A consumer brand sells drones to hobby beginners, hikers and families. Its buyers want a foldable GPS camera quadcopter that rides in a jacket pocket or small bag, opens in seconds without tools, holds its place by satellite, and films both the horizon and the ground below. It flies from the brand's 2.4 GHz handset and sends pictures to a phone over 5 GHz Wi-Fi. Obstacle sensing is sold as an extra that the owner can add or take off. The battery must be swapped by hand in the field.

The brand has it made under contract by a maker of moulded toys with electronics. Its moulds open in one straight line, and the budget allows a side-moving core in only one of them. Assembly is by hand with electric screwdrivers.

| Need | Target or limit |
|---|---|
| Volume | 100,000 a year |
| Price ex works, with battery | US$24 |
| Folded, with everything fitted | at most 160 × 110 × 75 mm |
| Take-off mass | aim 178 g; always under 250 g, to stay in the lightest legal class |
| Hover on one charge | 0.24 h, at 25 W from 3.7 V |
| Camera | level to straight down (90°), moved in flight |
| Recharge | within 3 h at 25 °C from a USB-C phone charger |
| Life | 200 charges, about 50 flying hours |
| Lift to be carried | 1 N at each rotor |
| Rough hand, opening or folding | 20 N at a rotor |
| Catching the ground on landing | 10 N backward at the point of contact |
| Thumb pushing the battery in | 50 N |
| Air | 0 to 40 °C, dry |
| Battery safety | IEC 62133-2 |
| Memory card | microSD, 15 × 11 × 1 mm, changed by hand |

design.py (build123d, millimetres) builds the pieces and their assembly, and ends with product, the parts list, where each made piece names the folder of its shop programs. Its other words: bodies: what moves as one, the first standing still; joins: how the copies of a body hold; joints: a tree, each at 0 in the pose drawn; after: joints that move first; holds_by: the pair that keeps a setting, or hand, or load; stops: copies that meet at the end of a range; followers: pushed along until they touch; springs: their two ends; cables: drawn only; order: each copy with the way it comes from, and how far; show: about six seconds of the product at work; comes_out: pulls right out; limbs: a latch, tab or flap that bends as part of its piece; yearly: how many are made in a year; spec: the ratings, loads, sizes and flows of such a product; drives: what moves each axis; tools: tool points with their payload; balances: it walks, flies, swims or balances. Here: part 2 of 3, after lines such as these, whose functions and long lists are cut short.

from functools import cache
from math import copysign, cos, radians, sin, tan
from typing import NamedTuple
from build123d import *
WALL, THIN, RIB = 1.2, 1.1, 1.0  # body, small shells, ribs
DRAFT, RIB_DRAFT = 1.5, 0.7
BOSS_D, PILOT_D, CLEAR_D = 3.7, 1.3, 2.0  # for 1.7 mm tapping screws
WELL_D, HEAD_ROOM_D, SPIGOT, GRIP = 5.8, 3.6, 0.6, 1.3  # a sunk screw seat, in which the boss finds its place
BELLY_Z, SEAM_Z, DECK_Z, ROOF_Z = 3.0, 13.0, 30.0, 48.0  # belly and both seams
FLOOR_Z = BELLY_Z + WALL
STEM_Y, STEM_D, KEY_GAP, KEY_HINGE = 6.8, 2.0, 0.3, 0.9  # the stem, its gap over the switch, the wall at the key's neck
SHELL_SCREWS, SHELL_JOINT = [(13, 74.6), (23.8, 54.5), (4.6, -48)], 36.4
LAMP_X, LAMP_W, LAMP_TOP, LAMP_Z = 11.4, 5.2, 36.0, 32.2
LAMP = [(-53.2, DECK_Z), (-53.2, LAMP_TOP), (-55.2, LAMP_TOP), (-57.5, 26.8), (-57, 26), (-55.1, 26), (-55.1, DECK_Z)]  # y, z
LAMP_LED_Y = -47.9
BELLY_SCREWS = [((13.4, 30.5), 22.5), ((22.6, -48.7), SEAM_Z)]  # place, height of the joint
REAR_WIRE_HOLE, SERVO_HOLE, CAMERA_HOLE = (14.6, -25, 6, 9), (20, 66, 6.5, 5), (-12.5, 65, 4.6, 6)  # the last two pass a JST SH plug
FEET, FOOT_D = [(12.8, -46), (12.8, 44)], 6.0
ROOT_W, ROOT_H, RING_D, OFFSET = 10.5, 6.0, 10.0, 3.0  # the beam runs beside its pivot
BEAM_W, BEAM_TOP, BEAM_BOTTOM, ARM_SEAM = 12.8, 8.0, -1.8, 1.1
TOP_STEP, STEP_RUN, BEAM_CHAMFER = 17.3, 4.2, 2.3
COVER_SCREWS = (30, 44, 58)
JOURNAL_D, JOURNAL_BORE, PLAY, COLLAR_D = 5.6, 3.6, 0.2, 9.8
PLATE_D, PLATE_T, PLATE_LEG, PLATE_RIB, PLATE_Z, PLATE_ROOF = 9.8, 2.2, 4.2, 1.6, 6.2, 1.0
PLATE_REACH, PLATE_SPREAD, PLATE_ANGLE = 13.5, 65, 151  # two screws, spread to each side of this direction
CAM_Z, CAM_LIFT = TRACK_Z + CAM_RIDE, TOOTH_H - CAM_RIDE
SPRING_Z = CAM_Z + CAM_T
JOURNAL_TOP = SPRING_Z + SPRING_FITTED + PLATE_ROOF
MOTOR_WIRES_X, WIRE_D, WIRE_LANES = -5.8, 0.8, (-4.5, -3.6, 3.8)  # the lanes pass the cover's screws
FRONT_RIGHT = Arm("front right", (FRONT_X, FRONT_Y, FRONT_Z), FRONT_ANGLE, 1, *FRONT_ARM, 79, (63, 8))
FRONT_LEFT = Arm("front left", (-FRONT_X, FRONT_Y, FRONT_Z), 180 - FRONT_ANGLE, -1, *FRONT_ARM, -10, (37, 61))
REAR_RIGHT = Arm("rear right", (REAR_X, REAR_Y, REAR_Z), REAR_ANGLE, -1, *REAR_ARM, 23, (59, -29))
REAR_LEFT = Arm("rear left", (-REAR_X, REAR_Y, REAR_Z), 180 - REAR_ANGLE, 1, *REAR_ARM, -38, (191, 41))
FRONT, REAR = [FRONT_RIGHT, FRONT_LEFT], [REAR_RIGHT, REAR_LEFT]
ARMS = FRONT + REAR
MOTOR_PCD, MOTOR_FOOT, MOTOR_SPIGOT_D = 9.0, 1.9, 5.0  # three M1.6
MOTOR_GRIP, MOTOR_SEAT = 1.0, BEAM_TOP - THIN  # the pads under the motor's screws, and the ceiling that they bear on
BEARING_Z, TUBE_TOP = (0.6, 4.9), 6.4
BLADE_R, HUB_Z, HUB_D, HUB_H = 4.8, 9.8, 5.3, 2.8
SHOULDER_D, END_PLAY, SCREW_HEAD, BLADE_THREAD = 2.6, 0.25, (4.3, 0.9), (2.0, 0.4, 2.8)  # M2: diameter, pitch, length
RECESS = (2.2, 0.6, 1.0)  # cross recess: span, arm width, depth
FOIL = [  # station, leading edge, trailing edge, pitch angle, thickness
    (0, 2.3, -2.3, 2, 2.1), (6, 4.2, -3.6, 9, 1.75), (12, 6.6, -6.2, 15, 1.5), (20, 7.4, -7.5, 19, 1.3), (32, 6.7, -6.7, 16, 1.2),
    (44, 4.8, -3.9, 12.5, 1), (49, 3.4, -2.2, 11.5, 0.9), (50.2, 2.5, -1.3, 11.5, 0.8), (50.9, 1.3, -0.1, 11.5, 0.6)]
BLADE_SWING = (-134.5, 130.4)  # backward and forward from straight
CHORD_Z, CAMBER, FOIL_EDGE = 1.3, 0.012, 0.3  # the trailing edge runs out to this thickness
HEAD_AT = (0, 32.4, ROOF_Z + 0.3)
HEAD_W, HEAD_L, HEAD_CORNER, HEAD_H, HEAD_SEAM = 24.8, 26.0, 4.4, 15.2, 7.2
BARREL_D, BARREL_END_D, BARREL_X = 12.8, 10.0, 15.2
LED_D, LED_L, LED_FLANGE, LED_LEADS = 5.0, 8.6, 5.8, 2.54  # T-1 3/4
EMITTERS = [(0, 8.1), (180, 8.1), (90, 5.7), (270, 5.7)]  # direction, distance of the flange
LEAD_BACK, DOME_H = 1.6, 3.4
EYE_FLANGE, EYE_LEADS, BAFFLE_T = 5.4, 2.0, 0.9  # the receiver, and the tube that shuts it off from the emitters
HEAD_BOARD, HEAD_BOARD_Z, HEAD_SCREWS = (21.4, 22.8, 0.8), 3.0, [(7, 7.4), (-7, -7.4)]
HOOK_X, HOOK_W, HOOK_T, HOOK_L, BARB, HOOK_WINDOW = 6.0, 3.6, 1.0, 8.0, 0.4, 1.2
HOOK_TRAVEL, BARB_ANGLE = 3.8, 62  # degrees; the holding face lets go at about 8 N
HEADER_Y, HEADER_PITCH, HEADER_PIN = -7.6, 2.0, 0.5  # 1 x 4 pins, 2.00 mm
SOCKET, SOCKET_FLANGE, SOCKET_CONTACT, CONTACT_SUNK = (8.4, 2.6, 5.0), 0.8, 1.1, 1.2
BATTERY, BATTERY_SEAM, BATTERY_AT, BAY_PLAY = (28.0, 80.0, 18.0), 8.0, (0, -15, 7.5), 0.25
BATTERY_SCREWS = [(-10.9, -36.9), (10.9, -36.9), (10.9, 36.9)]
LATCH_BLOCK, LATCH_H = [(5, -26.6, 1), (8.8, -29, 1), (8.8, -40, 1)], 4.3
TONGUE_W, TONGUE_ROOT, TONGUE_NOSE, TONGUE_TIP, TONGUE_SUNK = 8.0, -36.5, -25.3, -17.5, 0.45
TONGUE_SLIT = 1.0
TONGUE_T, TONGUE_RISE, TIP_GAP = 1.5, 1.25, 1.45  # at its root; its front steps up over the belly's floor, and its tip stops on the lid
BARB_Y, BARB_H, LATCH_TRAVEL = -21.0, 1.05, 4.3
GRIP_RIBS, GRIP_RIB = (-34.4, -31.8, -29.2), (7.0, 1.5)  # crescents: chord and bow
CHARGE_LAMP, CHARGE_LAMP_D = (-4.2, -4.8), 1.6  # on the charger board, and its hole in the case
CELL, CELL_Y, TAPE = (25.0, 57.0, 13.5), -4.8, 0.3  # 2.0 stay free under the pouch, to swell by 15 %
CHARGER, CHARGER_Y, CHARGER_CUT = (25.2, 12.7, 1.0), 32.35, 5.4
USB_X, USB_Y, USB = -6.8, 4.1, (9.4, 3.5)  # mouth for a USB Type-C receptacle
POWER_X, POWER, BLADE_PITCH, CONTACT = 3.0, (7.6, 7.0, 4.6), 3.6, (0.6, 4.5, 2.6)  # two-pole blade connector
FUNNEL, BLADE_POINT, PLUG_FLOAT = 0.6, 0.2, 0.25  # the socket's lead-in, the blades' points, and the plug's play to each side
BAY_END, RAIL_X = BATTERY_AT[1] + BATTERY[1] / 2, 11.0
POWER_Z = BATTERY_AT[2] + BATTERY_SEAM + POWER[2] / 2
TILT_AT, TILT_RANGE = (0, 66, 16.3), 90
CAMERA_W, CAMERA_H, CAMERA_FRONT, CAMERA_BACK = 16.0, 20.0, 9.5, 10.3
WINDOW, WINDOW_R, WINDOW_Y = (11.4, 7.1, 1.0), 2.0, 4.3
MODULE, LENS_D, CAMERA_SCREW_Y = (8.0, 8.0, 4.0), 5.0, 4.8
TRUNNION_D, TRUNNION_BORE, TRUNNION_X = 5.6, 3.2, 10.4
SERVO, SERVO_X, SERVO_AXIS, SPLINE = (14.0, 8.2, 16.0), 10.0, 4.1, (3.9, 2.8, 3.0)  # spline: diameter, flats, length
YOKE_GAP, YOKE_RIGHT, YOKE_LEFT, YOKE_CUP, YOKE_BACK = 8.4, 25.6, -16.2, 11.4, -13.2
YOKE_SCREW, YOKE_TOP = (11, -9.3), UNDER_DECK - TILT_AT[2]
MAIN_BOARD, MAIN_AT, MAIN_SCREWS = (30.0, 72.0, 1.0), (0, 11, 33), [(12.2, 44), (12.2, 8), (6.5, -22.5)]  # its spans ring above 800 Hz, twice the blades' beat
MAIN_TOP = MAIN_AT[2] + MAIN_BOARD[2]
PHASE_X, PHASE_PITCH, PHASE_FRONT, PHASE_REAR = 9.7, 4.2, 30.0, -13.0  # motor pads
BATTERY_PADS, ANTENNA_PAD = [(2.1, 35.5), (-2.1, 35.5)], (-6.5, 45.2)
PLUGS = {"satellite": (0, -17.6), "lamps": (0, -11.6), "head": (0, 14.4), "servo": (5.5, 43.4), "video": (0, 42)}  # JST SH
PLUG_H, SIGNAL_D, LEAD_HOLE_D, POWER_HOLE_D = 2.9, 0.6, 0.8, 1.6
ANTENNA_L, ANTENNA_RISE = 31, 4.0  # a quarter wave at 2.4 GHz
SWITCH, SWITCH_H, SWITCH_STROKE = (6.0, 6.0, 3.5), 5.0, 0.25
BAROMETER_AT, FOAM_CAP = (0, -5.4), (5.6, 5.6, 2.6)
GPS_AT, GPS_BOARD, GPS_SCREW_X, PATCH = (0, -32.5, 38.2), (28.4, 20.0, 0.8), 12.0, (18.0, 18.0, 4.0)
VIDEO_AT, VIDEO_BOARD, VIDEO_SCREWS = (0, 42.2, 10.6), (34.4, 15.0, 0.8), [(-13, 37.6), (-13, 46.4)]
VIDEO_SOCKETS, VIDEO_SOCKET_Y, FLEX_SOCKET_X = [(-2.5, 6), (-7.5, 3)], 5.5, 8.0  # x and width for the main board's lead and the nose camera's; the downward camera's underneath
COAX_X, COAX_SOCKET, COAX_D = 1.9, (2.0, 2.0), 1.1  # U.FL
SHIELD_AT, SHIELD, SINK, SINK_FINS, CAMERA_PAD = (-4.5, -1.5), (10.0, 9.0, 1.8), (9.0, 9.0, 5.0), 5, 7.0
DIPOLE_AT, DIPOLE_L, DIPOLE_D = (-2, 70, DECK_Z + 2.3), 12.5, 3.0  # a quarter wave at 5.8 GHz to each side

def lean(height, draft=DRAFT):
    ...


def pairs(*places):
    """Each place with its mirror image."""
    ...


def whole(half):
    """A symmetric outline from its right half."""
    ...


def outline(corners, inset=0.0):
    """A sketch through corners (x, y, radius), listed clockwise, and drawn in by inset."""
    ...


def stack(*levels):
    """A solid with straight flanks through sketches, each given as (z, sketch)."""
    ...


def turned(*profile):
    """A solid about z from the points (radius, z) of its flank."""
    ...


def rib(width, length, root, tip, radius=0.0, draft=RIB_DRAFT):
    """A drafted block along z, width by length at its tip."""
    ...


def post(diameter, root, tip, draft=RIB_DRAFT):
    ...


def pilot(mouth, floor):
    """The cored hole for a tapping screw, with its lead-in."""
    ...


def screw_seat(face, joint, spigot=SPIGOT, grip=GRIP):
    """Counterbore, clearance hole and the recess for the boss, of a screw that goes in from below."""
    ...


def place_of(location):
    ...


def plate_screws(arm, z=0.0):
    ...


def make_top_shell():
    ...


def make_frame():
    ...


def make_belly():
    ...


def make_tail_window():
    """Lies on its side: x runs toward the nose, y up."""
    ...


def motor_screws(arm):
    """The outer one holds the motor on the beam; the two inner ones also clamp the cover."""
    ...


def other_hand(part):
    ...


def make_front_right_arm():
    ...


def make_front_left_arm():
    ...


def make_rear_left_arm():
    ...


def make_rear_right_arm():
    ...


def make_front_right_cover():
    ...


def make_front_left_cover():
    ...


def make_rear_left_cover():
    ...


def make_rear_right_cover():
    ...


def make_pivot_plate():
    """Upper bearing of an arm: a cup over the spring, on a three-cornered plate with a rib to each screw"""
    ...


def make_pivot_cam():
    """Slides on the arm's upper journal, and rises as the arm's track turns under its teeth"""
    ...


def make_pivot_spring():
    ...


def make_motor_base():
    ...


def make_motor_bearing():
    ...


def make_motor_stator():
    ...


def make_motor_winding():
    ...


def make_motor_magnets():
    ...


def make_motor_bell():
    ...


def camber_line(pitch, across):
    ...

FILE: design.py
def foil_side(leading, trailing, pitch, thickness, side):
    """The back (side 1) or the face of a cambered section: round at the nose, thickest ahead of the middle, and thin at the tail."""
    steps, points = [k / 6 for k in range(7)], []
    for u in steps:
        across, half = leading + (trailing - leading) * u**2, FOIL_EDGE / 2 + 0.93 * (thickness - FOIL_EDGE) * u * (1 - u**4)
        points.append(Vector(across, camber_line(pitch, across) + side * half))
    return Edge.make_spline(points, parameters=steps)


@cache
def make_blade_a():
    """For the rotors that turn anticlockwise."""
    with BuildPart() as blade:
        for x, *sizes in FOIL:
            with BuildSketch(Plane.YZ.offset(x)):
                with BuildLine():
                    back, face = (foil_side(*sizes, side) for side in (1, -1))
                    add([back, face])
                    Line(back @ 0, face @ 0)
                    Line(back @ 1, face @ 1)
                make_face()
        loft()
        Cylinder(HUB_D / 2, HUB_H, align=(Align.CENTER, Align.CENTER, Align.MIN))
        Cylinder((SHOULDER_D + PLAY) / 2, 10, mode=Mode.SUBTRACT)
    return blade.part


def make_blade_b():
    """For the rotors that turn clockwise."""
    return other_hand(make_blade_a())


def recess_outline():
    span, arm = RECESS[0] / 2, RECESS[1] / 2
    quarter = [Vector(span, -arm), Vector(span, arm), Vector(arm, arm)]
    return [tuple(p.rotate(Axis.Z, 90 * k))[:2] for k in range(4) for p in quarter]


def blade_screw_profile(shank):
    """Radius and z, with z = 0 at the shoulder that seats on the bell."""
    under, head, top, tip = HUB_H + END_PLAY, SCREW_HEAD[0] / 2, HUB_H + END_PLAY + SCREW_HEAD[1], -BLADE_THREAD[2]
    return [(shank / 2 - 0.2, tip), (shank / 2, tip + 0.2), (shank / 2, 0), (SHOULDER_D / 2, 0), (SHOULDER_D / 2, under), (head, under), (head, top - 0.3), (head - 0.4, top)]


def make_blade_screw():
    profile = blade_screw_profile(BLADE_THREAD[0])
    with BuildPart() as screw:
        add(turned(*profile))
        with BuildSketch(Plane.XY.offset(profile[-1][1])):
            Polygon(*recess_outline(), align=None)
        extrude(amount=-RECESS[2], mode=Mode.SUBTRACT)
    return screw.part


# ---------------------------------------------------------------- obstacle head

def head_plan(inset=0.0, radius=1.5):
    x, y = HEAD_W / 2, HEAD_L / 2
    return outline(whole([(x - HEAD_CORNER, y, radius), (x, y - HEAD_CORNER, radius), (x, HEAD_CORNER - y, radius), (x - HEAD_CORNER, -y, radius)]), inset)


def emitter_places():
    return [Pos(0, 0, HEAD_SEAM) * Rot(0, 0, way) * Pos(distance, 0) for way, distance in EMITTERS]


def head_half(end):
    """The empty cap or base, from the seam to the level end."""
    way = copysign(1, end - HEAD_SEAM)
    with BuildPart() as half:
        for inset, mode in ((0, Mode.ADD), (THIN, Mode.SUBTRACT)):
            with BuildPart(mode=mode):
                with BuildPart():
                    with Locations(*[Pos(0, 0, HEAD_SEAM) * Rot(0, side * 90, 0) for side in (1, -1)]):
                        add(turned((BARREL_D / 2 - inset, HEAD_W / 2 - 2), (BARREL_D / 2 - inset - 0.4, BARREL_X - 1.6 - inset / 2), (BARREL_END_D / 2 - inset / 2, BARREL_X - inset)))
                    add(rib(2 * (BARREL_X - inset - lean(end - HEAD_SEAM)), HEAD_L, HEAD_SEAM, end, draft=DRAFT), mode=Mode.INTERSECT)
                edge = lean(end - HEAD_SEAM, 2.5)
                add(stack((HEAD_SEAM, head_plan(inset)), (end - way * (0.6 + inset * 0.8), head_plan(inset + edge)), (end - way * inset, head_plan(inset * 0.8 + edge + 0.6))))
        add(head_openings(), mode=Mode.SUBTRACT)
    return half.part


@cache
def head_openings():
    with BuildPart() as openings:
        with Locations(*[place * Rot(0, 90, 0) for place in emitter_places()]):
            add(turned((LED_D / 2 + 0.05, 3), (LED_D / 2 + 0.05, LED_L)))
    return openings.part


def make_head_cap():
    """Opaque. A tube stands on the board round the receiver, so that only light from outside reaches it."""
    board_top = HEAD_BOARD_Z + HEAD_BOARD[2]
    with BuildPart() as cap:
        add(head_half(HEAD_H))
        bore = EYE_FLANGE + PLAY
        add(post(bore + 2 * (BAFFLE_T + lean(HEAD_H - THIN - board_top, RIB_DRAFT)), HEAD_H - THIN + 0.2, board_top))
        add(post(bore, board_top, HEAD_H - THIN), mode=Mode.SUBTRACT)
        with Locations((0, 0, HEAD_H)):
            Cylinder(LED_D / 2 + 0.1, 4, mode=Mode.SUBTRACT)
        with Locations(*HEAD_SCREWS):
            add(post(BOSS_D, HEAD_H - THIN + 0.2, board_top))
            add(pilot(board_top, board_top + 7), mode=Mode.SUBTRACT)
    return cap.part


@cache
def head_base_openings():
    with BuildPart() as openings:
        with Locations(*pairs((HOOK_X + (HOOK_T + HOOK_WINDOW) / 2, 0))):  # let the mould reach the barbs
            add(rib(HOOK_WINDOW, HOOK_W, THIN, 0.15 - HOOK_L))
        with Locations((0, HEADER_Y, THIN / 2)):
            Box(4 * HEADER_PITCH + 0.4, HEADER_PITCH + 0.4, THIN)
    return openings.part


def make_head_base():
    with BuildPart() as base:
        add(head_half(0))
        with Locations(*HEAD_SCREWS):
            add(post(WELL_D, THIN - 0.3, HEAD_BOARD_Z))
            add(screw_seat(0, HEAD_BOARD_Z, 0), mode=Mode.SUBTRACT)
        with BuildPart():  # two hooks hold the head on the roof, and let go at a firm pull
            inner, outer, tip = HOOK_X - HOOK_T / 2, HOOK_X + HOOK_T / 2, -HOOK_L - 1.9
            crest, slope = outer + 0.15 + BARB, 1 / tan(radians(BARB_ANGLE))
            with BuildSketch(Plane.XZ):
                Polygon((inner - 0.15, 0), (inner, tip), (outer - 0.3, tip), (crest, -HOOK_L - 0.7), (crest, -HOOK_L - BARB * slope), (outer, 0.15 * slope - HOOK_L), (outer, 0), align=None)
                mirror(about=Plane.YZ)
            extrude(amount=HOOK_W, both=True)
            add(rib(HEAD_W, HOOK_W - 0.2, 0, tip), mode=Mode.INTERSECT)
        add(head_base_openings(), mode=Mode.SUBTRACT)
    return base.part


def head_leads():
    """Where the emitters' and the receiver's leads pass through the head board."""
    emitters = [[place_of(place * Pos(-LEAD_BACK, side * LED_LEADS / 2))[:2] for side in (1, -1)] for place in emitter_places()]
    return emitters, [(k * EYE_LEADS, 0) for k in (-1, 0, 1)], [((k - 1.5) * HEADER_PITCH, HEADER_Y) for k in range(4)]


def make_head_board():
    emitters, receiver, header = head_leads()
    with BuildPart() as board:
        with BuildSketch():
            add(head_plan((HEAD_W - HEAD_BOARD[0]) / 2, 0))
            with Locations(*HEAD_SCREWS):
                Circle(CLEAR_D / 2, mode=Mode.SUBTRACT)
            with Locations(*sum(emitters, []), *receiver, *header):
                Circle(LEAD_HOLE_D / 2, mode=Mode.SUBTRACT)
        extrude(amount=HEAD_BOARD[2])
    return board.part


def lamp(diameter, length, flange):
    """A domed lamp body along z, on its flange."""
    with BuildPart() as body:
        add(turned((flange / 2, 0), (flange / 2, 1), (diameter / 2, 1), (diameter / 2, length)))
        fillet(body.edges().sort_by(Axis.Z)[-1], diameter / 2 - 0.05)
    return body.part


def make_infrared_emitter():
    drop = HEAD_SEAM - HEAD_BOARD_Z + 0.5
    with BuildPart() as emitter:
        with Locations(Rot(0, 90, 0)):
            add(lamp(LED_D, LED_L, LED_FLANGE))
        for side in (1, -1):
            with BuildSketch(Plane.XZ.offset(side * LED_LEADS / 2)):
                Polygon((0, 0.25), (-LEAD_BACK - 0.25, 0.25), (-LEAD_BACK - 0.25, -drop), (0.25 - LEAD_BACK, -drop), (0.25 - LEAD_BACK, -0.25), (0, -0.25), align=None)
            extrude(amount=0.25, both=True)
    return emitter.part


def make_infrared_receiver():
    seat = HEAD_H - THIN - 1
    with BuildPart() as receiver:
        with Locations((0, 0, seat)):
            add(lamp(LED_D, HEAD_H + DOME_H - seat, EYE_FLANGE))
        with BuildSketch(Plane.XY.offset(seat)):
            with Locations(*head_leads()[1]):
                Rectangle(0.5, 0.5)
        extrude(amount=HEAD_BOARD_Z - 0.5 - seat)
    return receiver.part


def make_head_plug():
    with BuildPart() as plug:
        Box(4 * HEADER_PITCH, HEADER_PITCH, HEADER_PITCH, align=(Align.CENTER, Align.CENTER, Align.MAX))
        with GridLocations(HEADER_PITCH, 0, 4, 1):
            Box(HEADER_PIN, HEADER_PIN, 2 * HEADER_PITCH, mode=Mode.SUBTRACT)
    return plug.part


def make_head_pin():
    with BuildPart() as pin:
        with Locations((0, 0, HEAD_BOARD[2] + 0.3)):
            Box(HEADER_PIN, HEADER_PIN, 7.6, align=(Align.CENTER, Align.CENTER, Align.MAX))
    return pin.part


def make_head_socket():
    with BuildPart() as socket:
        Box(*SOCKET, align=(Align.CENTER, Align.CENTER, Align.MAX))
        with Locations((0, 0, -SOCKET[2])):
            Box(SOCKET[0] + 2, SOCKET[1] + 2, SOCKET_FLANGE, align=(Align.CENTER, Align.CENTER, Align.MAX))
        with GridLocations(HEADER_PITCH, 0, 4, 1):
            Box(SOCKET_CONTACT, SOCKET_CONTACT, 3 * SOCKET[2], mode=Mode.SUBTRACT)
    return socket.part


def make_head_contact():
    with BuildPart() as contact:
        with Locations((0, 0, -CONTACT_SUNK)):  # out of a coin's reach when the head is off
            Box(SOCKET_CONTACT, SOCKET_CONTACT, SOCKET[2] + SOCKET_FLANGE - CONTACT_SUNK, align=(Align.CENTER, Align.CENTER, Align.MAX))
        Box(HEADER_PIN, HEADER_PIN, 8, mode=Mode.SUBTRACT)
    return contact.part


# ---------------------------------------------------------------- battery

def battery_form(end, inset=0.0):
    """Half of the cartridge, from the seam to the level end."""
    x, y, way = BATTERY[0] / 2, BATTERY[1] / 2, copysign(1, end - BATTERY_SEAM)
    corners, edge = whole([(x, y, 1.8), (x, -y, 1.8)]), lean(end - BATTERY_SEAM, RIB_DRAFT)
    bevel = [] if inset else [(end - way * 0.5, outline(corners, edge))]
    return stack((BATTERY_SEAM, outline(corners, inset)), *bevel, (end - way * inset, outline(corners, edge + (inset or 0.5))))


@cache
def battery_ports():
    with BuildPart() as ports:
        for x, width, height in ((USB_X, *USB), (POWER_X, POWER[0] + 0.2, POWER[2] + 0.1)):
            with Locations((x, BATTERY[1] / 2 - 0.3)):
                add(rib(width, 2.4, BATTERY_SEAM, BATTERY_SEAM + height))
        with Locations((CHARGE_LAMP[0], CHARGER_Y + CHARGE_LAMP[1])):
            add(post(CHARGE_LAMP_D, BATTERY[2] - THIN - 1, BATTERY[2]))
    return ports.part


def make_battery_case():
    top = BATTERY[2]
    with BuildPart() as inside:
        for x, y in BATTERY_SCREWS:
            with Locations((x + copysign(1, x), y + copysign(1, y))):
                add(rib(BOSS_D + 2, BOSS_D + 2, top, BATTERY_SEAM, BOSS_D / 2))
        with Locations(*pairs((11.5, CHARGER_Y - CHARGER[1] / 2))):  # hold the board down
            add(rib(4, WALL, top, BATTERY_SEAM))
        add(battery_form(top, THIN / 2), mode=Mode.INTERSECT)
    with BuildPart() as case:
        add(battery_form(top))
        add(battery_form(top, THIN), mode=Mode.SUBTRACT)
        add(inside.part)
        with Locations(*BATTERY_SCREWS):
            add(post(BOSS_D - 0.1, BATTERY_SEAM, BATTERY_SEAM - SPIGOT))
            add(pilot(BATTERY_SEAM - SPIGOT, top - 2), mode=Mode.SUBTRACT)
        add(battery_ports(), mode=Mode.SUBTRACT)
    return case.part


@cache
def latch_room():
    """Between the tongue and the lid's closed floor. It opens to the rear, and narrows toward the tongue's tip."""
    rear, front, half = -BATTERY[1] / 2 - 1, TONGUE_TIP + 0.2, TONGUE_W / 2 + TONGUE_SLIT
    root = TONGUE_SUNK + TONGUE_T - LATCH_H
    slope = (-TIP_GAP - root) / (TONGUE_TIP - TONGUE_ROOT)
    wide, shoulder = LATCH_BLOCK[1][0] - WALL - 0.3, LATCH_BLOCK[1][1] - 1
    with BuildPart() as room:
        with BuildSketch(Plane.YZ):
            Polygon((rear, root + slope * (rear - TONGUE_ROOT)), (front, root + slope * (front - TONGUE_TIP) - TIP_GAP - root), (front, 0), (rear, lean(front - rear, 0.6)), align=None)
        extrude(amount=wide + 1, both=True)
        with BuildSketch():
            add(outline(whole([(half - 0.3, front, 0), (half, shoulder + 1.7, 0), (wide, shoulder, 0), (wide + lean(shoulder - rear, 1), rear, 0)])))
        extrude(amount=LATCH_H, both=True, mode=Mode.INTERSECT)
    return room.part


def latch_tongue():
    """Sunk in its block, with three crescent ribs under the thumb, a round nose, and a front that carries the barb."""
    face, raised, half = TONGUE_SUNK - LATCH_H, TONGUE_RISE - LATCH_H, TONGUE_W / 2
    with BuildPart() as tongue:
        with BuildSketch(Plane.YZ):
            Polygon((TONGUE_ROOT, -LATCH_H), (TONGUE_ROOT + 1.5, face), (LATCH_BLOCK[0][1] - 1, face), (LATCH_BLOCK[0][1] - 1, raised), (BARB_Y, raised), (BARB_Y, raised - BARB_H),
                    (BARB_Y + 0.6, raised - BARB_H), (TONGUE_TIP, raised + 0.3), (TONGUE_TIP, -TIP_GAP), (TONGUE_ROOT, -TIP_GAP), align=None)
        extrude(amount=half, both=True)
        with BuildSketch(Plane.XY.offset(face)):
            with BuildLine():
                nose = ThreePointArc((-half, LATCH_BLOCK[0][1]), (0, TONGUE_NOSE), (half, LATCH_BLOCK[0][1]))
                Polyline(nose @ 0, nose @ 0 - (0, 1), nose @ 1 - (0, 1), nose @ 1)
            make_face()
        extrude(amount=raised - face, dir=(0, 0, 1))
        for y in GRIP_RIBS:
            with BuildSketch(Plane.XY.offset(face)):
                with BuildLine():
                    bow = ThreePointArc((-GRIP_RIB[0] / 2, y), (0, y + GRIP_RIB[1]), (GRIP_RIB[0] / 2, y))
                    Line(bow @ 0, bow @ 1)
                make_face()
            extrude(amount=TONGUE_SUNK - 0.1, dir=(0, 0, -1))
    return tongue.part


def make_battery_lid():
    block, board_z = whole(LATCH_BLOCK), BATTERY_SEAM - CHARGER[2]
    board_back, joint = CHARGER_Y - CHARGER[1] / 2, BATTERY_SEAM - SPIGOT
    with BuildPart() as inside:
        for x, y in BATTERY_SCREWS:
            with Locations((x + copysign(1, x), y + copysign(1, y))):
                add(rib(WELL_D + 2, WELL_D + 2, 0, BATTERY_SEAM, WELL_D / 2))
        with Locations((0, board_back - 0.7)):  # the board's back stop and ledges
            add(rib(BATTERY[0], RIB, 0, BATTERY_SEAM))
        with Locations(*pairs((11.5, board_back + 0.2)), (POWER_X - 1, CHARGER_Y + CHARGER[1] / 2)):
            add(rib(4, 1.6, 0, board_z))
        add(battery_form(0, THIN / 2), mode=Mode.INTERSECT)
    with BuildPart() as lid:
        add(battery_form(0))
        with BuildPart():
            add(stack((-LATCH_H, outline(block, 0.3)), (0.6, outline(block, 0.15))))
            with Locations((0, TONGUE_ROOT, 0)):  # the window in which the tongue moves
                Box(TONGUE_W + 2 * TONGUE_SLIT, TONGUE_TIP - TONGUE_ROOT, 3 * LATCH_H, align=(Align.CENTER, Align.MIN, Align.CENTER), mode=Mode.SUBTRACT)
            add(latch_tongue())
        add(battery_form(0, THIN), mode=Mode.SUBTRACT)
        add(latch_room(), mode=Mode.SUBTRACT)
        add(inside.part)
        with Locations(*BATTERY_SCREWS):
            add(screw_seat(0, joint), mode=Mode.SUBTRACT)
    return lid.part


def make_cell():
    with BuildPart() as cell:
        Box(*CELL)
        fillet(cell.edges().filter_by(Axis.Y), 2)
    return cell.part


def make_cell_tape():
    with BuildPart() as tape:
        Box(20, 50, TAPE)
    return tape.part


def charger_corners():
    x, y = CHARGER[0] / 2, CHARGER[1] / 2
    return [(-x + 0.8, y, 0), (x - CHARGER_CUT, y, 0), (x - CHARGER_CUT, y - CHARGER_CUT, 1), (x, y - CHARGER_CUT, 0), (x, -y, 0), (-x, -y, 0), (-x, y - 0.8, 0)]


def power_pins():
    """The battery socket's two pins, on the charger board."""
    return [(POWER_X + side * BLADE_PITCH / 2, BATTERY[1] / 2 - POWER[1] + 1.2 - CHARGER_Y) for side in (1, -1)]


def cell_pins():
    """Where the cell's leads enter the charger board."""
    return [(POWER_X + side * 2.2, -3.5) for side in (1, -1)]


def make_charger_board():
    with BuildPart() as board:
        with BuildSketch():
            add(outline(charger_corners()))
            with Locations(*power_pins(), *cell_pins()):
                Circle(POWER_HOLE_D / 2, mode=Mode.SUBTRACT)
        extrude(amount=CHARGER[2])
    return board.part


def make_battery_socket():
    """With its mouth at y = 0, and the middle of its contacts at z = 0."""
    slot = (CONTACT[0] + 0.04, CONTACT[2] + 0.2)
    corners = whole([(slot[0] / 2, slot[1] / 2, 0), (slot[0] / 2, -slot[1] / 2, 0)])
    with BuildPart() as socket:
        Box(*POWER, align=(Align.CENTER, Align.MAX, Align.CENTER))
        with GridLocations(BLADE_PITCH, 0, 2, 1):
            Box(slot[0], 2 * CONTACT[1] + 0.4, slot[1], mode=Mode.SUBTRACT)
            with Locations(Rot(90, 0, 0)):
                add(stack((0, outline(corners, -FUNNEL)), (2 * FUNNEL, outline(corners))), mode=Mode.SUBTRACT)
            with Locations((0, 1.2 - POWER[1], -POWER[2] / 2)):
                Cylinder(0.65, 1.6, align=(Align.CENTER, Align.CENTER, Align.MAX))
    return socket.part


def make_battery_plug():
    """Its waist drops into the belly's fork."""
    with BuildPart() as plug:
        for start, length, less in ((0.1, 1.2, 0), (1.3, 1.4, 2), (2.7, 1.3, 0)):
            with Locations((0, start)):
                Box(POWER[0] - less, length, POWER[2] - less, align=(Align.CENTER, Align.MIN, Align.CENTER))
        with GridLocations(BLADE_PITCH, 0, 2, 1):
            with Locations((0, -CONTACT[1])):
                Box(CONTACT[0], CONTACT[1] + 5, CONTACT[2], align=(Align.CENTER, Align.MIN, Align.CENTER))
        chamfer(plug.edges().group_by(Axis.Y)[0], BLADE_POINT)
    return plug.part


# ---------------------------------------------------------------- camera

def yoke_cup(x0, x1, inset=0.0):
    corners = [(x0, YOKE_CUP / 2, 1.4), (x1, YOKE_CUP / 2, 1.4), (x1, -YOKE_CUP / 2, 1.4), (x0, -YOKE_CUP / 2, 1.4)]
    floor, edge = -SERVO_AXIS - WALL + inset, lean(YOKE_TOP + SERVO_AXIS, 1)
    bevel = [] if inset else [(floor + 0.8, outline(corners, edge))]
    return stack((floor, outline(corners, edge + (inset or 0.9))), *bevel, (YOKE_TOP, outline(corners, inset)))


@cache
def yoke_slots():
    with BuildPart() as slots:
        radius = (TRUNNION_D + PLAY) / 2
        with BuildSketch(Plane.YZ):
            Circle(radius)
            Polygon((-radius, 0), (radius, 0), (radius + lean(YOKE_TOP, 1), YOKE_TOP), (-radius - lean(YOKE_TOP, 1), YOKE_TOP), align=None)
        extrude(amount=YOKE_GAP + 2, both=True)
    return slots.part


def make_tilt_bracket():
    """Hangs under the nose, with its origin on the tilt axis: a cup for the servo, and one for the trunnion and the camera's lead"""
    cups, outer = [(YOKE_GAP, YOKE_RIGHT), (YOKE_LEFT, -YOKE_GAP)], YOKE_GAP + 1.7
    bridge = [(-outer, -3, 0), (-YOKE_GAP - 0.1, -3, 0), (-YOKE_GAP - 0.1, YOKE_BACK + 1.6, 1), (YOKE_GAP + 0.1, YOKE_BACK + 1.6, 1), (YOKE_GAP + 0.1, -3, 0), (outer, -3, 0), (outer, YOKE_BACK, 2), (-outer, YOKE_BACK, 2)]
    with BuildPart() as bracket:
        add(stack((0, outline(bridge, lean(YOKE_TOP, 1))), (YOKE_TOP, outline(bridge))))
        for cup in cups:
            add(yoke_cup(*cup))
            add(yoke_cup(*cup, WALL), mode=Mode.SUBTRACT)
        with Locations(*pairs(YOKE_SCREW)):
            add(post(BOSS_D, YOKE_TOP, YOKE_TOP - 7))
            add(pilot(YOKE_TOP, YOKE_TOP - 5.8), mode=Mode.SUBTRACT)
        add(yoke_slots(), mode=Mode.SUBTRACT)
    return bracket.part


def pod_plan(inset=0.0):
    return outline(whole([(CAMERA_W / 2, CAMERA_H / 2, 3.4), (CAMERA_W / 2, -CAMERA_H / 2, 3.4)]), inset)


def spline_shaft(start, end):
    """The servo's output along x, with its two flats."""
    with BuildPart() as shaft:
        with BuildSketch(Plane.YZ.offset(start)):
            Circle(SPLINE[0] / 2)
            Rectangle(SPLINE[0] + 1, SPLINE[1], mode=Mode.INTERSECT)
        extrude(amount=end - start)
    return shaft.part


@cache
def pod_bores():
    with BuildPart() as bores:
        add(spline_shaft(CAMERA_W / 2 - SPLINE[2] - 0.2, CAMERA_W / 2 + 1))
        with BuildSketch(Plane.YZ.offset(-TRUNNION_X - 0.5)):
            Circle(TRUNNION_BORE / 2)
        extrude(amount=5)
    return bores.part


def pod_hubs(floor):
    """Half of the hollow trunnion, and the pad that clamps the servo's output, from the seam to the level floor."""
    with BuildPart() as hubs:
        with BuildSketch(Plane.YZ.offset(-TRUNNION_X)):
            Circle(TRUNNION_D / 2)
        extrude(amount=TRUNNION_X - CAMERA_W / 2 + 0.6)
        split(bisect_by=Plane.XY, keep=Keep.TOP if floor > 0 else Keep.BOTTOM)
        with Locations((CAMERA_W / 2 - THIN - 0.2, 0)):
            add(rib(1.4, SPLINE[0] + 1.5, floor, 0))
    return hubs.part


def make_camera_front():
    """Looks along z, with x on the tilt axis and -y up. The lower window is a dummy"""
    inner = CAMERA_FRONT - WALL
    with BuildPart() as front:
        add(stack((0, pod_plan()), (CAMERA_FRONT, pod_plan(lean(CAMERA_FRONT))), (CAMERA_FRONT + WINDOW[2] + 0.1, pod_plan(0.9))))
        add(stack((0, pod_plan(THIN)), (inner, pod_plan(THIN + lean(inner)))), mode=Mode.SUBTRACT)
        with BuildSketch(Plane.XY.offset(CAMERA_FRONT)):
            with GridLocations(0, 2 * WINDOW_Y, 1, 2):
                RectangleRounded(WINDOW[0] + 0.2, WINDOW[1] + 0.2, WINDOW_R + 0.1)
        extrude(amount=2, mode=Mode.SUBTRACT)
        with Locations((0, -WINDOW_Y, CAMERA_FRONT)):
            Cylinder(LENS_D / 2 + 0.1, 4, mode=Mode.SUBTRACT)
        with Locations((0, CAMERA_SCREW_Y)):
            add(post(BOSS_D, inner + 0.2, -SPIGOT))
            add(pilot(-SPIGOT, inner - 1), mode=Mode.SUBTRACT)
        add(pod_hubs(inner + 0.2))
        add(pod_bores(), mode=Mode.SUBTRACT)
    return front.part


def camera_back_form(inset=0.0):
    with BuildPart() as form:
        add(stack((-CAMERA_BACK - 1, pod_plan(inset + lean(CAMERA_BACK + 1))), (0, pod_plan(inset))))
        Cylinder(CAMERA_BACK - inset, 2 * CAMERA_W, rotation=(0, 90, 0), mode=Mode.INTERSECT)
    return form.part

def make_camera_back():
    with BuildPart() as well:
        with Locations((0, CAMERA_SCREW_Y)):
            add(post(WELL_D, -CAMERA_BACK, 0))
        add(camera_back_form(THIN / 2), mode=Mode.INTERSECT)
    with BuildPart() as back:
        add(camera_back_form())
        add(camera_back_form(THIN), mode=Mode.SUBTRACT)
        add(well.part)
        with Locations((0, CAMERA_SCREW_Y)):
            add(screw_seat(-CAMERA_BACK, -SPIGOT), mode=Mode.SUBTRACT)
        add(pod_hubs(THIN - 0.2 - CAMERA_BACK))
        add(pod_bores(), mode=Mode.SUBTRACT)
    return back.part


def make_camera_window():
    with BuildPart() as window:
        with BuildSketch():
            RectangleRounded(*WINDOW[:2], WINDOW_R)
        extrude(amount=WINDOW[2])
    return window.part


def make_camera_module():
    """With its lens along z, and its shoulder at z = 0."""
    with BuildPart() as module:
        Box(*MODULE, align=(Align.CENTER, Align.CENTER, Align.MAX))
        add(turned((LENS_D / 2, 0), (LENS_D / 2, 0.8), (LENS_D / 2 - 0.3, 1.1)))
        with Locations((0, 0, 1.1)):
            Cylinder(1.2, 0.6, mode=Mode.SUBTRACT)
    return module.part


def make_servo():
    """With its output's axis on x."""
    with BuildPart() as servo:
        with Locations((SERVO_X, 0, -SERVO_AXIS)):
            Box(*SERVO, align=(Align.MIN, Align.CENTER, Align.MIN))
        fillet(servo.edges().filter_by(Axis.Z), 0.8)
        with BuildSketch(Plane.YZ.offset(YOKE_GAP + 0.2)):
            Circle(TRUNNION_D / 2)
        extrude(amount=2)
        with BuildSketch(Plane.YZ):
            Circle(SPLINE[0] / 2 + 0.03)
        extrude(amount=SERVO_X + 2.1, mode=Mode.SUBTRACT)
    return servo.part


def make_servo_output():
    with BuildPart() as output:
        add(spline_shaft(CAMERA_W / 2 - SPLINE[2] + 0.4, CAMERA_W / 2 + 0.1))
        with BuildSketch(Plane.YZ.offset(CAMERA_W / 2)):
            Circle(SPLINE[0] / 2)
        extrude(amount=SERVO_X + 2 - CAMERA_W / 2)
    return output.part


# ---------------------------------------------------------------- electrics

def phase_pads(arm):
    """Where a motor's three wires enter the main board."""
    y, way = (PHASE_FRONT, 1) if arm in FRONT else (PHASE_REAR, -1)
    return [(copysign(PHASE_X, arm.pivot[0]), y + way * k * PHASE_PITCH) for k in (-1, 0, 1)]


def make_main_board():
    with BuildPart() as board:
        with BuildSketch():
            RectangleRounded(*MAIN_BOARD[:2], 2)
            wires = [ANTENNA_PAD, *[pad for arm in ARMS for pad in phase_pads(arm)]]
            for places, diameter in ((pairs(*MAIN_SCREWS), CLEAR_D), (BATTERY_PADS, POWER_HOLE_D), (wires, LEAD_HOLE_D)):
                with Locations(*[(x, y - MAIN_AT[1]) for x, y in places]):
                    Circle(diameter / 2, mode=Mode.SUBTRACT)
        extrude(amount=MAIN_BOARD[2])
    return board.part


def make_antenna():
    with BuildPart() as antenna:
        with BuildLine(Plane.YZ):
            FilletPolyline((0, -MAIN_BOARD[2]), (0, ANTENNA_RISE), (ANTENNA_L - ANTENNA_RISE, ANTENNA_RISE), radius=2.5)
        with BuildSketch(Plane.XY.offset(-MAIN_BOARD[2])):
            Circle(LEAD_HOLE_D / 2 - 0.1)
        sweep()
    return antenna.part


def make_switch():
    with BuildPart() as switch:
        Box(*SWITCH, align=(Align.CENTER, Align.CENTER, Align.MIN))
        with Locations((0, 0, SWITCH[2])):
            Cylinder(1.8, 2 * (1.5 + SWITCH_STROKE), mode=Mode.SUBTRACT)
    return switch.part


def make_switch_plunger():
    return turned((1.75, SWITCH[2] - 1.5), (1.75, SWITCH_H))


def make_barometer_foam():
    with BuildPart() as foam:
        Box(*FOAM_CAP, align=(Align.CENTER, Align.CENTER, Align.MIN))
        Box(3.4, 3.4, 2.4, mode=Mode.SUBTRACT)
    return foam.part


def make_satellite_board():
    with BuildPart() as board:
        with BuildSketch():
            RectangleRounded(*GPS_BOARD[:2], 2)
            with Locations(*pairs((GPS_SCREW_X, 0))):
                Circle(CLEAR_D / 2, mode=Mode.SUBTRACT)
        extrude(amount=GPS_BOARD[2])
        Box(16, 13, 2, align=(Align.CENTER, Align.CENTER, Align.MAX))  # shield
    return board.part


def make_satellite_patch():
    with BuildPart() as patch:
        with BuildSketch(Plane.XY.offset(GPS_BOARD[2])):
            RectangleRounded(*PATCH[:2], 2)
        extrude(amount=PATCH[2])
        with Locations((0, 1.5, GPS_BOARD[2] + PATCH[2])):  # feed pin
            Cylinder(1, 0.5)
    return patch.part


def make_video_board():
    with BuildPart() as board:
        with BuildSketch():
            RectangleRounded(*VIDEO_BOARD[:2], 2.5)
            with Locations(*[(x, y - VIDEO_AT[1]) for x, y in VIDEO_SCREWS]):
                Circle(CLEAR_D / 2, mode=Mode.SUBTRACT)
        extrude(amount=VIDEO_BOARD[2])
        with Locations((*SHIELD_AT, VIDEO_BOARD[2])):  # encoder and radio under their shield
            Box(*SHIELD, align=(Align.CENTER, Align.CENTER, Align.MIN))
        with Locations((COAX_X, VIDEO_SOCKET_Y, VIDEO_BOARD[2])):
            Cylinder(COAX_SOCKET[0] / 2, COAX_SOCKET[1], align=(Align.CENTER, Align.CENTER, Align.MIN))
        for x, width in VIDEO_SOCKETS:
            with Locations((x, VIDEO_SOCKET_Y, VIDEO_BOARD[2])):
                Box(width, 2.9, PLUG_H, align=(Align.CENTER, Align.CENTER, Align.MIN))
        with Locations((FLEX_SOCKET_X, 0)):
            Box(3, 8, 1, align=(Align.MAX, Align.CENTER, Align.MAX))
    return board.part


def make_heat_sink():
    pitch = (SINK[0] - 0.7) / (SINK_FINS - 1)
    with BuildPart() as sink:
        Box(*SINK[:2], 1.2, align=(Align.CENTER, Align.CENTER, Align.MIN))
        with GridLocations(pitch, 0, SINK_FINS, 1):
            Box(0.7, *SINK[1:], align=(Align.CENTER, Align.CENTER, Align.MIN))
    return sink.part


def make_camera_pad():
    """Carries the downward camera under the video module, and presses it into its seat."""
    with BuildPart() as pad:
        Box(CAMERA_PAD, CAMERA_PAD, VIDEO_AT[2] - FLOOR_Z - MODULE[2], align=(Align.CENTER, Align.CENTER, Align.MAX))
    return pad.part


def make_video_antenna():
    """A sleeve dipole along z, fed through its sleeve."""
    return turned((0.45, -DIPOLE_L), (0.45, 0), (DIPOLE_D / 2, 0), (DIPOLE_D / 2, DIPOLE_L))


def make_card_holder():
    with BuildPart() as holder:
        with Locations((VIDEO_BOARD[0] / 2, 0, VIDEO_BOARD[2])):
            Box(14, 12.6, 1.7, align=(Align.MAX, Align.CENTER, Align.MIN))
            with Locations((0, 0, 0.4)):
                Box(13, 11.2, 1, align=(Align.MAX, Align.CENTER, Align.MIN), mode=Mode.SUBTRACT)  # microSD
    return holder.part


def make_tail_led():
    with BuildPart() as led:
        add(lamp(3, 5.16, 3.8))
        Box(3, 0.5, 4, align=(Align.CENTER, Align.CENTER, Align.MAX))
    return led.part


def make_foot():
    return turned((FOOT_D / 2 - 0.5, -BELLY_Z), (FOOT_D / 2, 0))


def pan_screw(diameter, length, point):
    """A cross-recessed pan head screw, with the face that bears at z = 0."""
    tip = [(0.15, -length), (diameter / 2, point - length)] if point > 1 else [(diameter / 2 - point, -length), (diameter / 2, point - length)]
    with BuildPart() as screw:
        add(turned(*tip, (diameter / 2, 0), (1.6, 0), (1.6, 0.75), (1.1, 1.35)))
        with Locations((0, 0, 1.35)):
            Box(1.7, 0.4, 1.6, mode=Mode.SUBTRACT)
            Box(0.4, 1.7, 1.6, mode=Mode.SUBTRACT)
    return screw.part


def make_long_screw():
    return pan_screw(1.7, 6, 1.36)


def make_short_screw():
    return pan_screw(1.7, 5, 1.36)


def make_plate_screw():
    return pan_screw(1.7, 8, 1.36)


def make_motor_screw():
    return pan_screw(1.6, 4, 0.2)


# ---------------------------------------------------------------- places

UP = Rot(180, 0, 0)  # a screw that goes in from below
HEAD, PACK, TILT = Pos(*HEAD_AT), Pos(*BATTERY_AT), Pos(*TILT_AT)
POD = TILT * Rot(-90, 0, 0)
LONG_SCREWS = {
    **{arm.name: [arm.at(x, OFFSET, ARM_SEAM - GRIP) * UP for x in COVER_SCREWS] for arm in ARMS},
    "top shell": [Pos(x, y, SHELL_JOINT - GRIP) * UP for x, y in pairs(*SHELL_SCREWS)],
    "belly": [Pos(x, y, joint - GRIP) * UP for place, joint in BELLY_SCREWS for x, y in pairs(place)],
    "bracket": [Pos(x, TILT_AT[1] + y, DECK_Z) for x, y in pairs(YOKE_SCREW)],
    "camera": [POD * Pos(0, CAMERA_SCREW_Y, -SPIGOT - GRIP) * UP],
    "head": [HEAD * Pos(x, y, HEAD_BOARD_Z - GRIP) * UP for x, y in HEAD_SCREWS],
    "battery": [PACK * Pos(x, y, BATTERY_SEAM - SPIGOT - GRIP) * UP for x, y in BATTERY_SCREWS],
}
SHORT_SCREWS = {
    "main board": [Pos(x, y, MAIN_TOP) for x, y in pairs(*MAIN_SCREWS)],
    "satellite": [Pos(x, y, GPS_AT[2] + GPS_BOARD[2]) for x, y in pairs((GPS_SCREW_X, GPS_AT[1]))],
    "video": [Pos(x, y, VIDEO_AT[2] + VIDEO_BOARD[2]) for x, y in VIDEO_SCREWS],
}


def blade_places(arms):
    return [Pos(arm.hinge(k)) * Rot(0, 0, way) for arm in arms for k, way in enumerate(arm.blades)]


if __name__ == "__main__":
    plate, base, bearing, stator, winding = make_pivot_plate(), make_motor_base(), make_motor_bearing(), make_motor_stator(), make_motor_winding()
    bell, magnets, blade_a, blade_b, blade_screw = make_motor_bell(), make_motor_magnets(), make_blade_a(), make_blade_b(), make_blade_screw()
    long_screw, short_screw, motor_screw = make_long_screw(), make_short_screw(), make_motor_screw()
    tail_window, led, foot, window, module, emitter = make_tail_window(), make_tail_led(), make_foot(), make_camera_window(), make_camera_module(), make_infrared_emitter()
    pin, contact, cam, spring, plate_screw = make_head_pin(), make_head_contact(), make_pivot_cam(), make_pivot_spring(), make_plate_screw()
    assembly = Compound(children=[
        Location() * make_frame(),  # Frame-1
        Location() * make_top_shell(),  # Top shell-1
        Location() * make_belly(),  # Belly-1
        *[Pos(x, LAMP[0][0], DECK_Z) * Plane.YZ.location * tail_window for x in (LAMP_X, -LAMP_X)],  # Tail window
        *[Pos(x, LAMP_LED_Y, LAMP_Z) * Rot(90, 0, 0) * led for x in (LAMP_X, -LAMP_X)],  # Tail LED
        *[Pos(x, y, BELLY_Z) * foot for x, y in pairs(*FEET)],  # Foot
        FRONT_RIGHT.at() * make_front_right_arm(),  # Front right arm-1
        FRONT_LEFT.at() * make_front_left_arm(),  # Front left arm-1
        REAR_RIGHT.at() * make_rear_right_arm(),  # Rear right arm-1
        REAR_LEFT.at() * make_rear_left_arm(),  # Rear left arm-1
        FRONT_RIGHT.at() * make_front_right_cover(),  # Front right cover-1
        FRONT_LEFT.at() * make_front_left_cover(),  # Front left cover-1
        REAR_RIGHT.at() * make_rear_right_cover(),  # Rear right cover-1
        REAR_LEFT.at() * make_rear_left_cover(),  # Rear left cover-1
        *[arm.at(z=PLATE_Z, turn=PLATE_ANGLE) * plate for arm in ARMS],  # Pivot plate
        *[arm.at(z=CAM_Z, turn=PLATE_ANGLE) * cam for arm in ARMS],  # Pivot cam
        *[arm.at(z=SPRING_Z) * spring for arm in ARMS],  # Pivot spring
        *[place * plate_screw for arm in ARMS for place in plate_screws(arm, PLATE_Z + PLATE_T)],  # Plate screw
        *[arm.motor() * base for arm in ARMS],  # Motor base
        *[arm.motor() * Pos(0, 0, z) * bearing for arm in ARMS for z in BEARING_Z],  # Motor bearing
        *[arm.motor() * stator for arm in ARMS],  # Motor stator
        *[arm.motor() * winding for arm in ARMS],  # Motor winding
        *[arm.bell() * bell for arm in ARMS],  # Motor bell
        *[arm.bell() * magnets for arm in ARMS],  # Motor magnets
        *[arm.at(x, y, MOTOR_SEAT - MOTOR_GRIP) * UP * motor_screw for arm in ARMS for x, y in motor_screws(arm)],  # Motor screw
        *[place * blade_a for place in blade_places([FRONT_RIGHT, REAR_LEFT])],  # Blade A
        *[place * blade_b for place in blade_places([FRONT_LEFT, REAR_RIGHT])],  # Blade B
        *[place * blade_screw for place in blade_places(ARMS)],  # Blade screw
        HEAD * make_head_base(),  # Head base-1
        HEAD * make_head_cap(),  # Head cap-1
        HEAD * Pos(0, 0, HEAD_BOARD_Z) * make_head_board(),  # Head board-1
        *[HEAD * place * emitter for place in emitter_places()],  # Infrared emitter
        HEAD * make_infrared_receiver(),  # Infrared receiver-1
        HEAD * Pos(0, HEADER_Y, HEAD_BOARD_Z) * make_head_plug(),  # Head plug-1
        *[HEAD * Pos(x, y, HEAD_BOARD_Z) * pin for x, y in head_leads()[2]],  # Head pin
        HEAD * Pos(0, HEADER_Y) * make_head_socket(),  # Head socket-1
        *[HEAD * Pos(x, y) * contact for x, y in head_leads()[2]],  # Head contact
        PACK * make_battery_lid(),  # Battery lid-1
        PACK * make_battery_case(),  # Battery case-1
        PACK * Pos(0, CELL_Y, BATTERY[2] - THIN - TAPE - CELL[2] / 2) * make_cell(),  # Cell-1
        PACK * Pos(0, CELL_Y, BATTERY[2] - THIN - TAPE / 2) * make_cell_tape(),  # Cell tape-1
        PACK * Pos(0, CHARGER_Y, BATTERY_SEAM - CHARGER[2]) * make_charger_board(),  # Charger board-1
        Pos(POWER_X, BAY_END, POWER_Z) * make_battery_socket(),  # Battery socket-1
        Pos(POWER_X, BAY_END, POWER_Z) * make_battery_plug(),  # Battery plug-1
        TILT * make_tilt_bracket(),  # Tilt bracket-1
        TILT * make_servo(),  # Servo-1
        POD * make_servo_output(),  # Servo output-1
        POD * make_camera_front(),  # Camera front-1
        POD * make_camera_back(),  # Camera back-1
        *[POD * Pos(0, y, CAMERA_FRONT) * window for y in (-WINDOW_Y, WINDOW_Y)],  # Camera window
        POD * Pos(0, -WINDOW_Y, CAMERA_FRONT - WALL) * module,  # Nose camera-1
        Pos(*VIDEO_AT[:2], FLOOR_Z) * UP * module,  # Downward camera-1
        Pos(*MAIN_AT) * make_main_board(),  # Main board-1
        Pos(0, STEM_Y, MAIN_TOP) * make_switch(),  # Switch-1
        Pos(0, STEM_Y, MAIN_TOP) * make_switch_plunger(),  # Switch plunger-1
        Pos(*BAROMETER_AT, MAIN_TOP) * make_barometer_foam(),  # Barometer foam-1
        Pos(*ANTENNA_PAD, MAIN_TOP) * make_antenna(),  # Antenna-1
        Pos(*GPS_AT) * make_satellite_board(),  # Satellite board-1
        Pos(*GPS_AT) * make_satellite_patch(),  # Satellite patch-1
        Pos(*VIDEO_AT) * make_video_board(),  # Video board-1
        Pos(*VIDEO_AT) * make_card_holder(),  # Card holder-1
        Pos(*VIDEO_AT) * Pos(*SHIELD_AT, VIDEO_BOARD[2] + SHIELD[2]) * make_heat_sink(),  # Heat sink-1
        Pos(*VIDEO_AT) * make_camera_pad(),  # Camera pad-1
        Pos(*DIPOLE_AT) * Rot(0, 90, 0) * make_video_antenna(),  # Video antenna-1
        *[place * long_screw for places in LONG_SCREWS.values() for place in places],  # Long screw
        *[place * short_screw for places in SHORT_SCREWS.values() for place in places],  # Short screw
    ])

# ---------------------------------------------------------------- product

GREY, DARK, BLACK = "#c9c7c0 plastic", "#3a3a3d plastic", "#18181a plastic"
MOTOR = "brushless outrunner motor 1503, 4800 rpm/V, 0.13 ohm, 3.7 V, 4.5 A, with leads"
SERVO_UNIT = "micro servo 2 g, 3.7 to 5 V, 200:1, with potentiometer"
SWITCH_UNIT = "tactile switch 6 x 6 x 5, 12 V 50 mA"
SATELLITE_UNIT = "GPS module with compass and 18 mm patch antenna, 3.6 to 5 V 0.15 W"
VIDEO_UNIT = "5 GHz Wi-Fi video module with optical flow, U.FL socket and push-push microSD holder, 3.6 to 5 V 0.9 W"
HEADER_UNIT, SOCKET_UNIT = "pin header 1 x 4, 2.00 mm", "socket 1 x 4, 2.00 mm, with flange and lead"
UPWARD, DOWNWARD = [0, 0, 1], [0, 0, -1]


def made(name, material, finish, **more):
    return {name: {"folder": name.lower().replace(" ", "_"), "material": material, "finish": finish, **more}}


def bought(name, unit, material, finish, grams, **more):
    return {name: {"bought": unit, "material": material, "finish": finish, "grams": grams, **more}}


def copies(name, count, first=1):
    return [f"{name}-{k}" for k in range(first, first + count)]


def screws(group):
    name, table = ("Long screw", LONG_SCREWS) if group in LONG_SCREWS else ("Short screw", SHORT_SCREWS)
    before = list(table)[:list(table).index(group)]
    return copies(name, len(table[group]), 1 + sum(len(table[other]) for other in before))


def number(arm):
    return ARMS.index(arm) + 1


def beam_copy(arm):
    return f"{arm.name.capitalize()} arm-1"


def cover_copy(arm):
    return f"{arm.name.capitalize()} cover-1"


def stator_copies(arm):
    k = number(arm)
    return [f"Motor base-{k}", f"Motor stator-{k}", f"Motor winding-{k}", *copies("Motor bearing", 2, 2 * k - 1)]


def bell_copies(arm):
    return [f"Motor bell-{number(arm)}", f"Motor magnets-{number(arm)}"]


def blade_copies(arm):
    return copies("Blade A" if arm.hand > 0 else "Blade B", 2, 1 if arm in FRONT else 3)


def blade_screw_copies(arm):
    return copies("Blade screw", 2, 2 * number(arm) - 1)


def motor_screw_copies(arm):
    return copies("Motor screw", 3, 3 * number(arm) - 2)


def pivot_steps(arms):
    """Cam, spring and plate go on each journal; the screws draw the plate down against the spring."""
    first = number(arms[0])
    return [*[put(copies(name, len(arms), first), UPWARD) for name in ("Pivot cam", "Pivot spring", "Pivot plate")], put(copies("Plate screw", 2 * len(arms), 2 * first - 1), UPWARD)]


def tapped(diameter, pitch, x, y, mouth, end):
    return {"male": False, "d": diameter, "pitch": pitch, "from": [x, y, mouth], "to": [x, y, end]}


def put(names, way=None, travel=20):
    return {"put": names, "from": way, "travel": travel} if way else {"put": names}


def blades_to(arm, *swings):
    """Joint values that set an arm's blades at these angles from straight."""
    drawn = [(way - arm.rotor - 180 * k + 180) % 360 - 180 for k, way in enumerate(arm.blades)]
    return {f"{arm.name} blade {k + 1}": swing - drawn[k] for k, swing in enumerate(swings)}


def blade_range(arm, k):
    """A blade swings either way until it meets the other one's hub."""
    return sorted(list(blades_to(arm, *2 * [arm.hand * swing]).values())[k] for swing in BLADE_SWING)


def stowed(arms, turns=0):
    """Joint values that lay both blades along each arm, as for packing; the rear ones lean clear of the hull."""
    values = {}
    for arm in arms:
        side, splay = 1 if arm is FRONT_LEFT else -1, 0 if arm in FRONT else -13 * arm.hand
        values[f"{arm.name} rotor"] = arm.hand * (arm.heading + 180 - side * 90 + splay - arm.rotor) % 360 + 360 * turns
        values.update(blades_to(arm, side * 90, -side * 90))
    return values


def folded(arms):
    return {f"{arm.name} fold": arm.fold for arm in arms}


def spun(turns):
    return {f"{arm.name} rotor": 360 * turns for arm in ARMS}


def on_arm(arm, x, y, z, way):
    place = arm.at(x, y, z)
    return [f"{arm.name} arm", place_of(place), tuple(Vector(way[0], arm.hand * way[1], way[2]).rotate(Axis.Z, arm.heading))]


def lead(diameter, colour, *points, body="body"):
    """A cable through points given as (place, direction), or with their own body in front."""
    return {"d": diameter, "finish": f"{colour} rubber", "through": [[body, *point] if len(point) == 2 else point for point in points]}


def motor_wire(arm, k):
    """From the winding, along the arm's channel and up through the hollow journal to its pad on the main board."""
    side, x, y, across = copysign(1, arm.pivot[0]), abs(arm.pivot[0]), arm.pivot[1], k * (WIRE_D + 0.1)
    drop, channel, inward = arm.length + MOTOR_WIRES_X, ARM_SEAM + 0.5, (-1, 0, 0)
    in_arm = [on_arm(arm, drop, OFFSET + across, BEAM_TOP + MOTOR_FOOT + 0.2, DOWNWARD), on_arm(arm, drop, OFFSET + across, channel + 3, DOWNWARD),
              on_arm(arm, drop - 3, OFFSET + across, channel, inward), *[on_arm(arm, along, OFFSET + WIRE_LANES[k + 1], channel, inward) for along in (COVER_SCREWS[-1] + 1.5, COVER_SCREWS[0] - 1.5)],
              on_arm(arm, TOP_STEP + 2, OFFSET + across, channel, inward), on_arm(arm, 8, OFFSET + across - 0.3, channel, (-1, -0.15, 0)),
              on_arm(arm, 2.3, across + 0.7, channel, (-1, -0.4, 0)), on_arm(arm, 0, across, channel + 2.6, UPWARD), on_arm(arm, 0, across, JOURNAL_TOP - 1, UPWARD)]
    pad = phase_pads(arm)[k + 1][1]
    if arm in FRONT:
        in_body = [((side * (x - 4), y - 1 + 1.3 * k, 42.3), (-side, -0.3, 0)), ((side * (PHASE_X + 3.6), pad + 1.2, 40.4), (-side, -0.3, -0.5))]
    else:
        hole_x, hole_y = REAR_WIRE_HOLE[0] + 1.5, REAR_WIRE_HOLE[1] - 1
        in_body = [((side * hole_x, hole_y - 1.2 * k, 26), UPWARD), ((side * hole_x, hole_y - 1.2 * k, 32.5), UPWARD), ((side * (PHASE_X + 3), (hole_y + pad) / 2 - 0.6 * k, 37.4 - 0.9 * k), (-0.5 * side, 1, 0))]
    return lead(WIRE_D, ("black", "red", "blue")[k], *in_arm, *in_body, ((side * PHASE_X, pad, MAIN_TOP + 1), DOWNWARD), ((side * PHASE_X, pad, MAIN_TOP), DOWNWARD))


def plug(name, x=0.0):
    return (PLUGS[name][0] + x, PLUGS[name][1], MAIN_TOP + PLUG_H), DOWNWARD


def ways(*colours):
    """The wires of a plug at 1 mm pitch, each with its distance from the middle."""
    return [(k - (len(colours) - 1) / 2, colour) for k, colour in enumerate(colours)]


def in_pack(x, y, z):
    return place_of(PACK * Pos(x, y, z))


def video_socket(k, x=0.0):
    return (VIDEO_SOCKETS[k][0] + x, VIDEO_AT[1] + VIDEO_SOCKET_Y, VIDEO_AT[2] + VIDEO_BOARD[2] + PLUG_H)


def video_wire(x, colour):
    """Lies in folds over the heat sink, so that it can be plugged in before the main board is lowered."""
    start, (plug_x, plug_y) = video_socket(0, x), PLUGS["video"]
    lane, front, back, low, high = start[0] - 1, start[1] - 2.4, 38.4, 19.6, 23.8
    return lead(SIGNAL_D, colour, (start, UPWARD), ((lane + 0.6, front, low), BACKWARD), ((lane, back, low), BACKWARD), ((lane, back - 2.1, (low + high) / 2), UPWARD),
                ((lane, back, high), FORWARD), ((lane + 0.5, front, high), FORWARD), ((lane + 1.2, front + 2, high + 2), UPWARD), ((plug_x + x - 1, plug_y + 2.2, high + 4), (0.4, -1, 0)),
                ((plug_x + x, plug_y, MAIN_AT[2] - PLUG_H), UPWARD))


def battery_wire(side, colour):
    """Its loop lets it be soldered with the main board held 20 above its posts."""
    (x, y), start = BATTERY_PADS[side < 0], POWER_X + side * BLADE_PITCH / 2
    lane, turn, low, radius = 6 + side * 1.5, 42, 16.4, 5
    return lead(1.6, colour, ((start, BAY_END + 5, POWER_Z), FORWARD), ((lane, turn, low), FORWARD), ((lane, turn + radius, low + radius), UPWARD),
                ((lane - 0.6, turn, low + 2 * radius), (-0.3, -1, 0)), ((x, y, MAIN_AT[2]), UPWARD))


def head_wire(x, colour):
    """Lies in a loop between the hooks, so that it can be plugged in before the top shell is closed."""
    socket, upper, lower, turn = HEAD_AT[1] + HEADER_Y, 40.3, 36.3, HEAD_AT[1] + 6
    return lead(SIGNAL_D, colour, ((x * HEADER_PITCH, socket, HEAD_AT[2] - SOCKET[2] - SOCKET_FLANGE), DOWNWARD), ((x * 1.6, socket + 2.4, upper), FORWARD), ((x, turn, upper), FORWARD),
                ((x, turn + 2, (upper + lower) / 2), DOWNWARD), ((x, turn, lower), BACKWARD), ((x, socket, lower), BACKWARD), ((x, PLUGS["head"][1] + 2.6, 39.7), BACKWARD), plug("head", x))


# Rails
#   VBAT, 3.0 to 4.2 V from the cell, 7 A in hover, 15 A at full throttle and 19 A in a burst on a full cell:
#     the cell's protection circuit, a 20 A fuse on the charger board, 20 A blade connector, two 18 AWG leads, planes of the main board
#   VAUX, 4.5 V 0.6 A from a boost converter, behind a 1.5 A resettable fuse and a transistor that the flight processor turns on at the power key:
#     video module, satellite module, servo, tail lamps, and the head behind a 100 mA resettable fuse
#   +3V3 from the main board's regulator, 0.1 A: flight processor, inertial sensor, barometer, radio; it follows the cell below 3.4 V, and all four work down to 2.4 V
#   VBUS, 5 V at the battery's USB-C socket: the charger only, at 0.9 A for about 140 minutes; a thermistor on its board pauses it above 69 C and below 2 C
# Drives and sensors
#   Four motors, 2.4 A and 4.3 mN m each in hover at 9,000 rpm, 4.5 A and 8.4 mN m at the peak, where they lift 1.9 times the weight:
#     each has a driver of six transistors on the main board, and three 26 AWG wires through its arm, soldered to their pads; no brake or encoder.
#     A driver holds its motor to 12,500 rpm, and lets go of it when the back voltage stays away, or when the drop over a low transistor shows more than 8 A
#   Tilt servo, 0.2 A: pulse output of the flight processor, three-wire lead
#   Satellite receiver and compass: serial port and I2C, six-wire lead
#   Obstacle head: two signal lines, four-wire lead to the socket in the roof
#   Video module: serial port, four-wire lead; both cameras and the dipole's coaxial lead plug into it
#   Stop: the handset's stop command or the power key silences all four drivers; pulling the battery isolates the craft
#   The firmware of the six controllers, and the dabs of hot glue that relieve the soldered wires, are left out
FORWARD, BACKWARD, RIGHT, LEFT = [0, 1, 0], [0, -1, 0], [1, 0, 0], [-1, 0, 0]
LOOP_Z = DECK_Z + 3.5
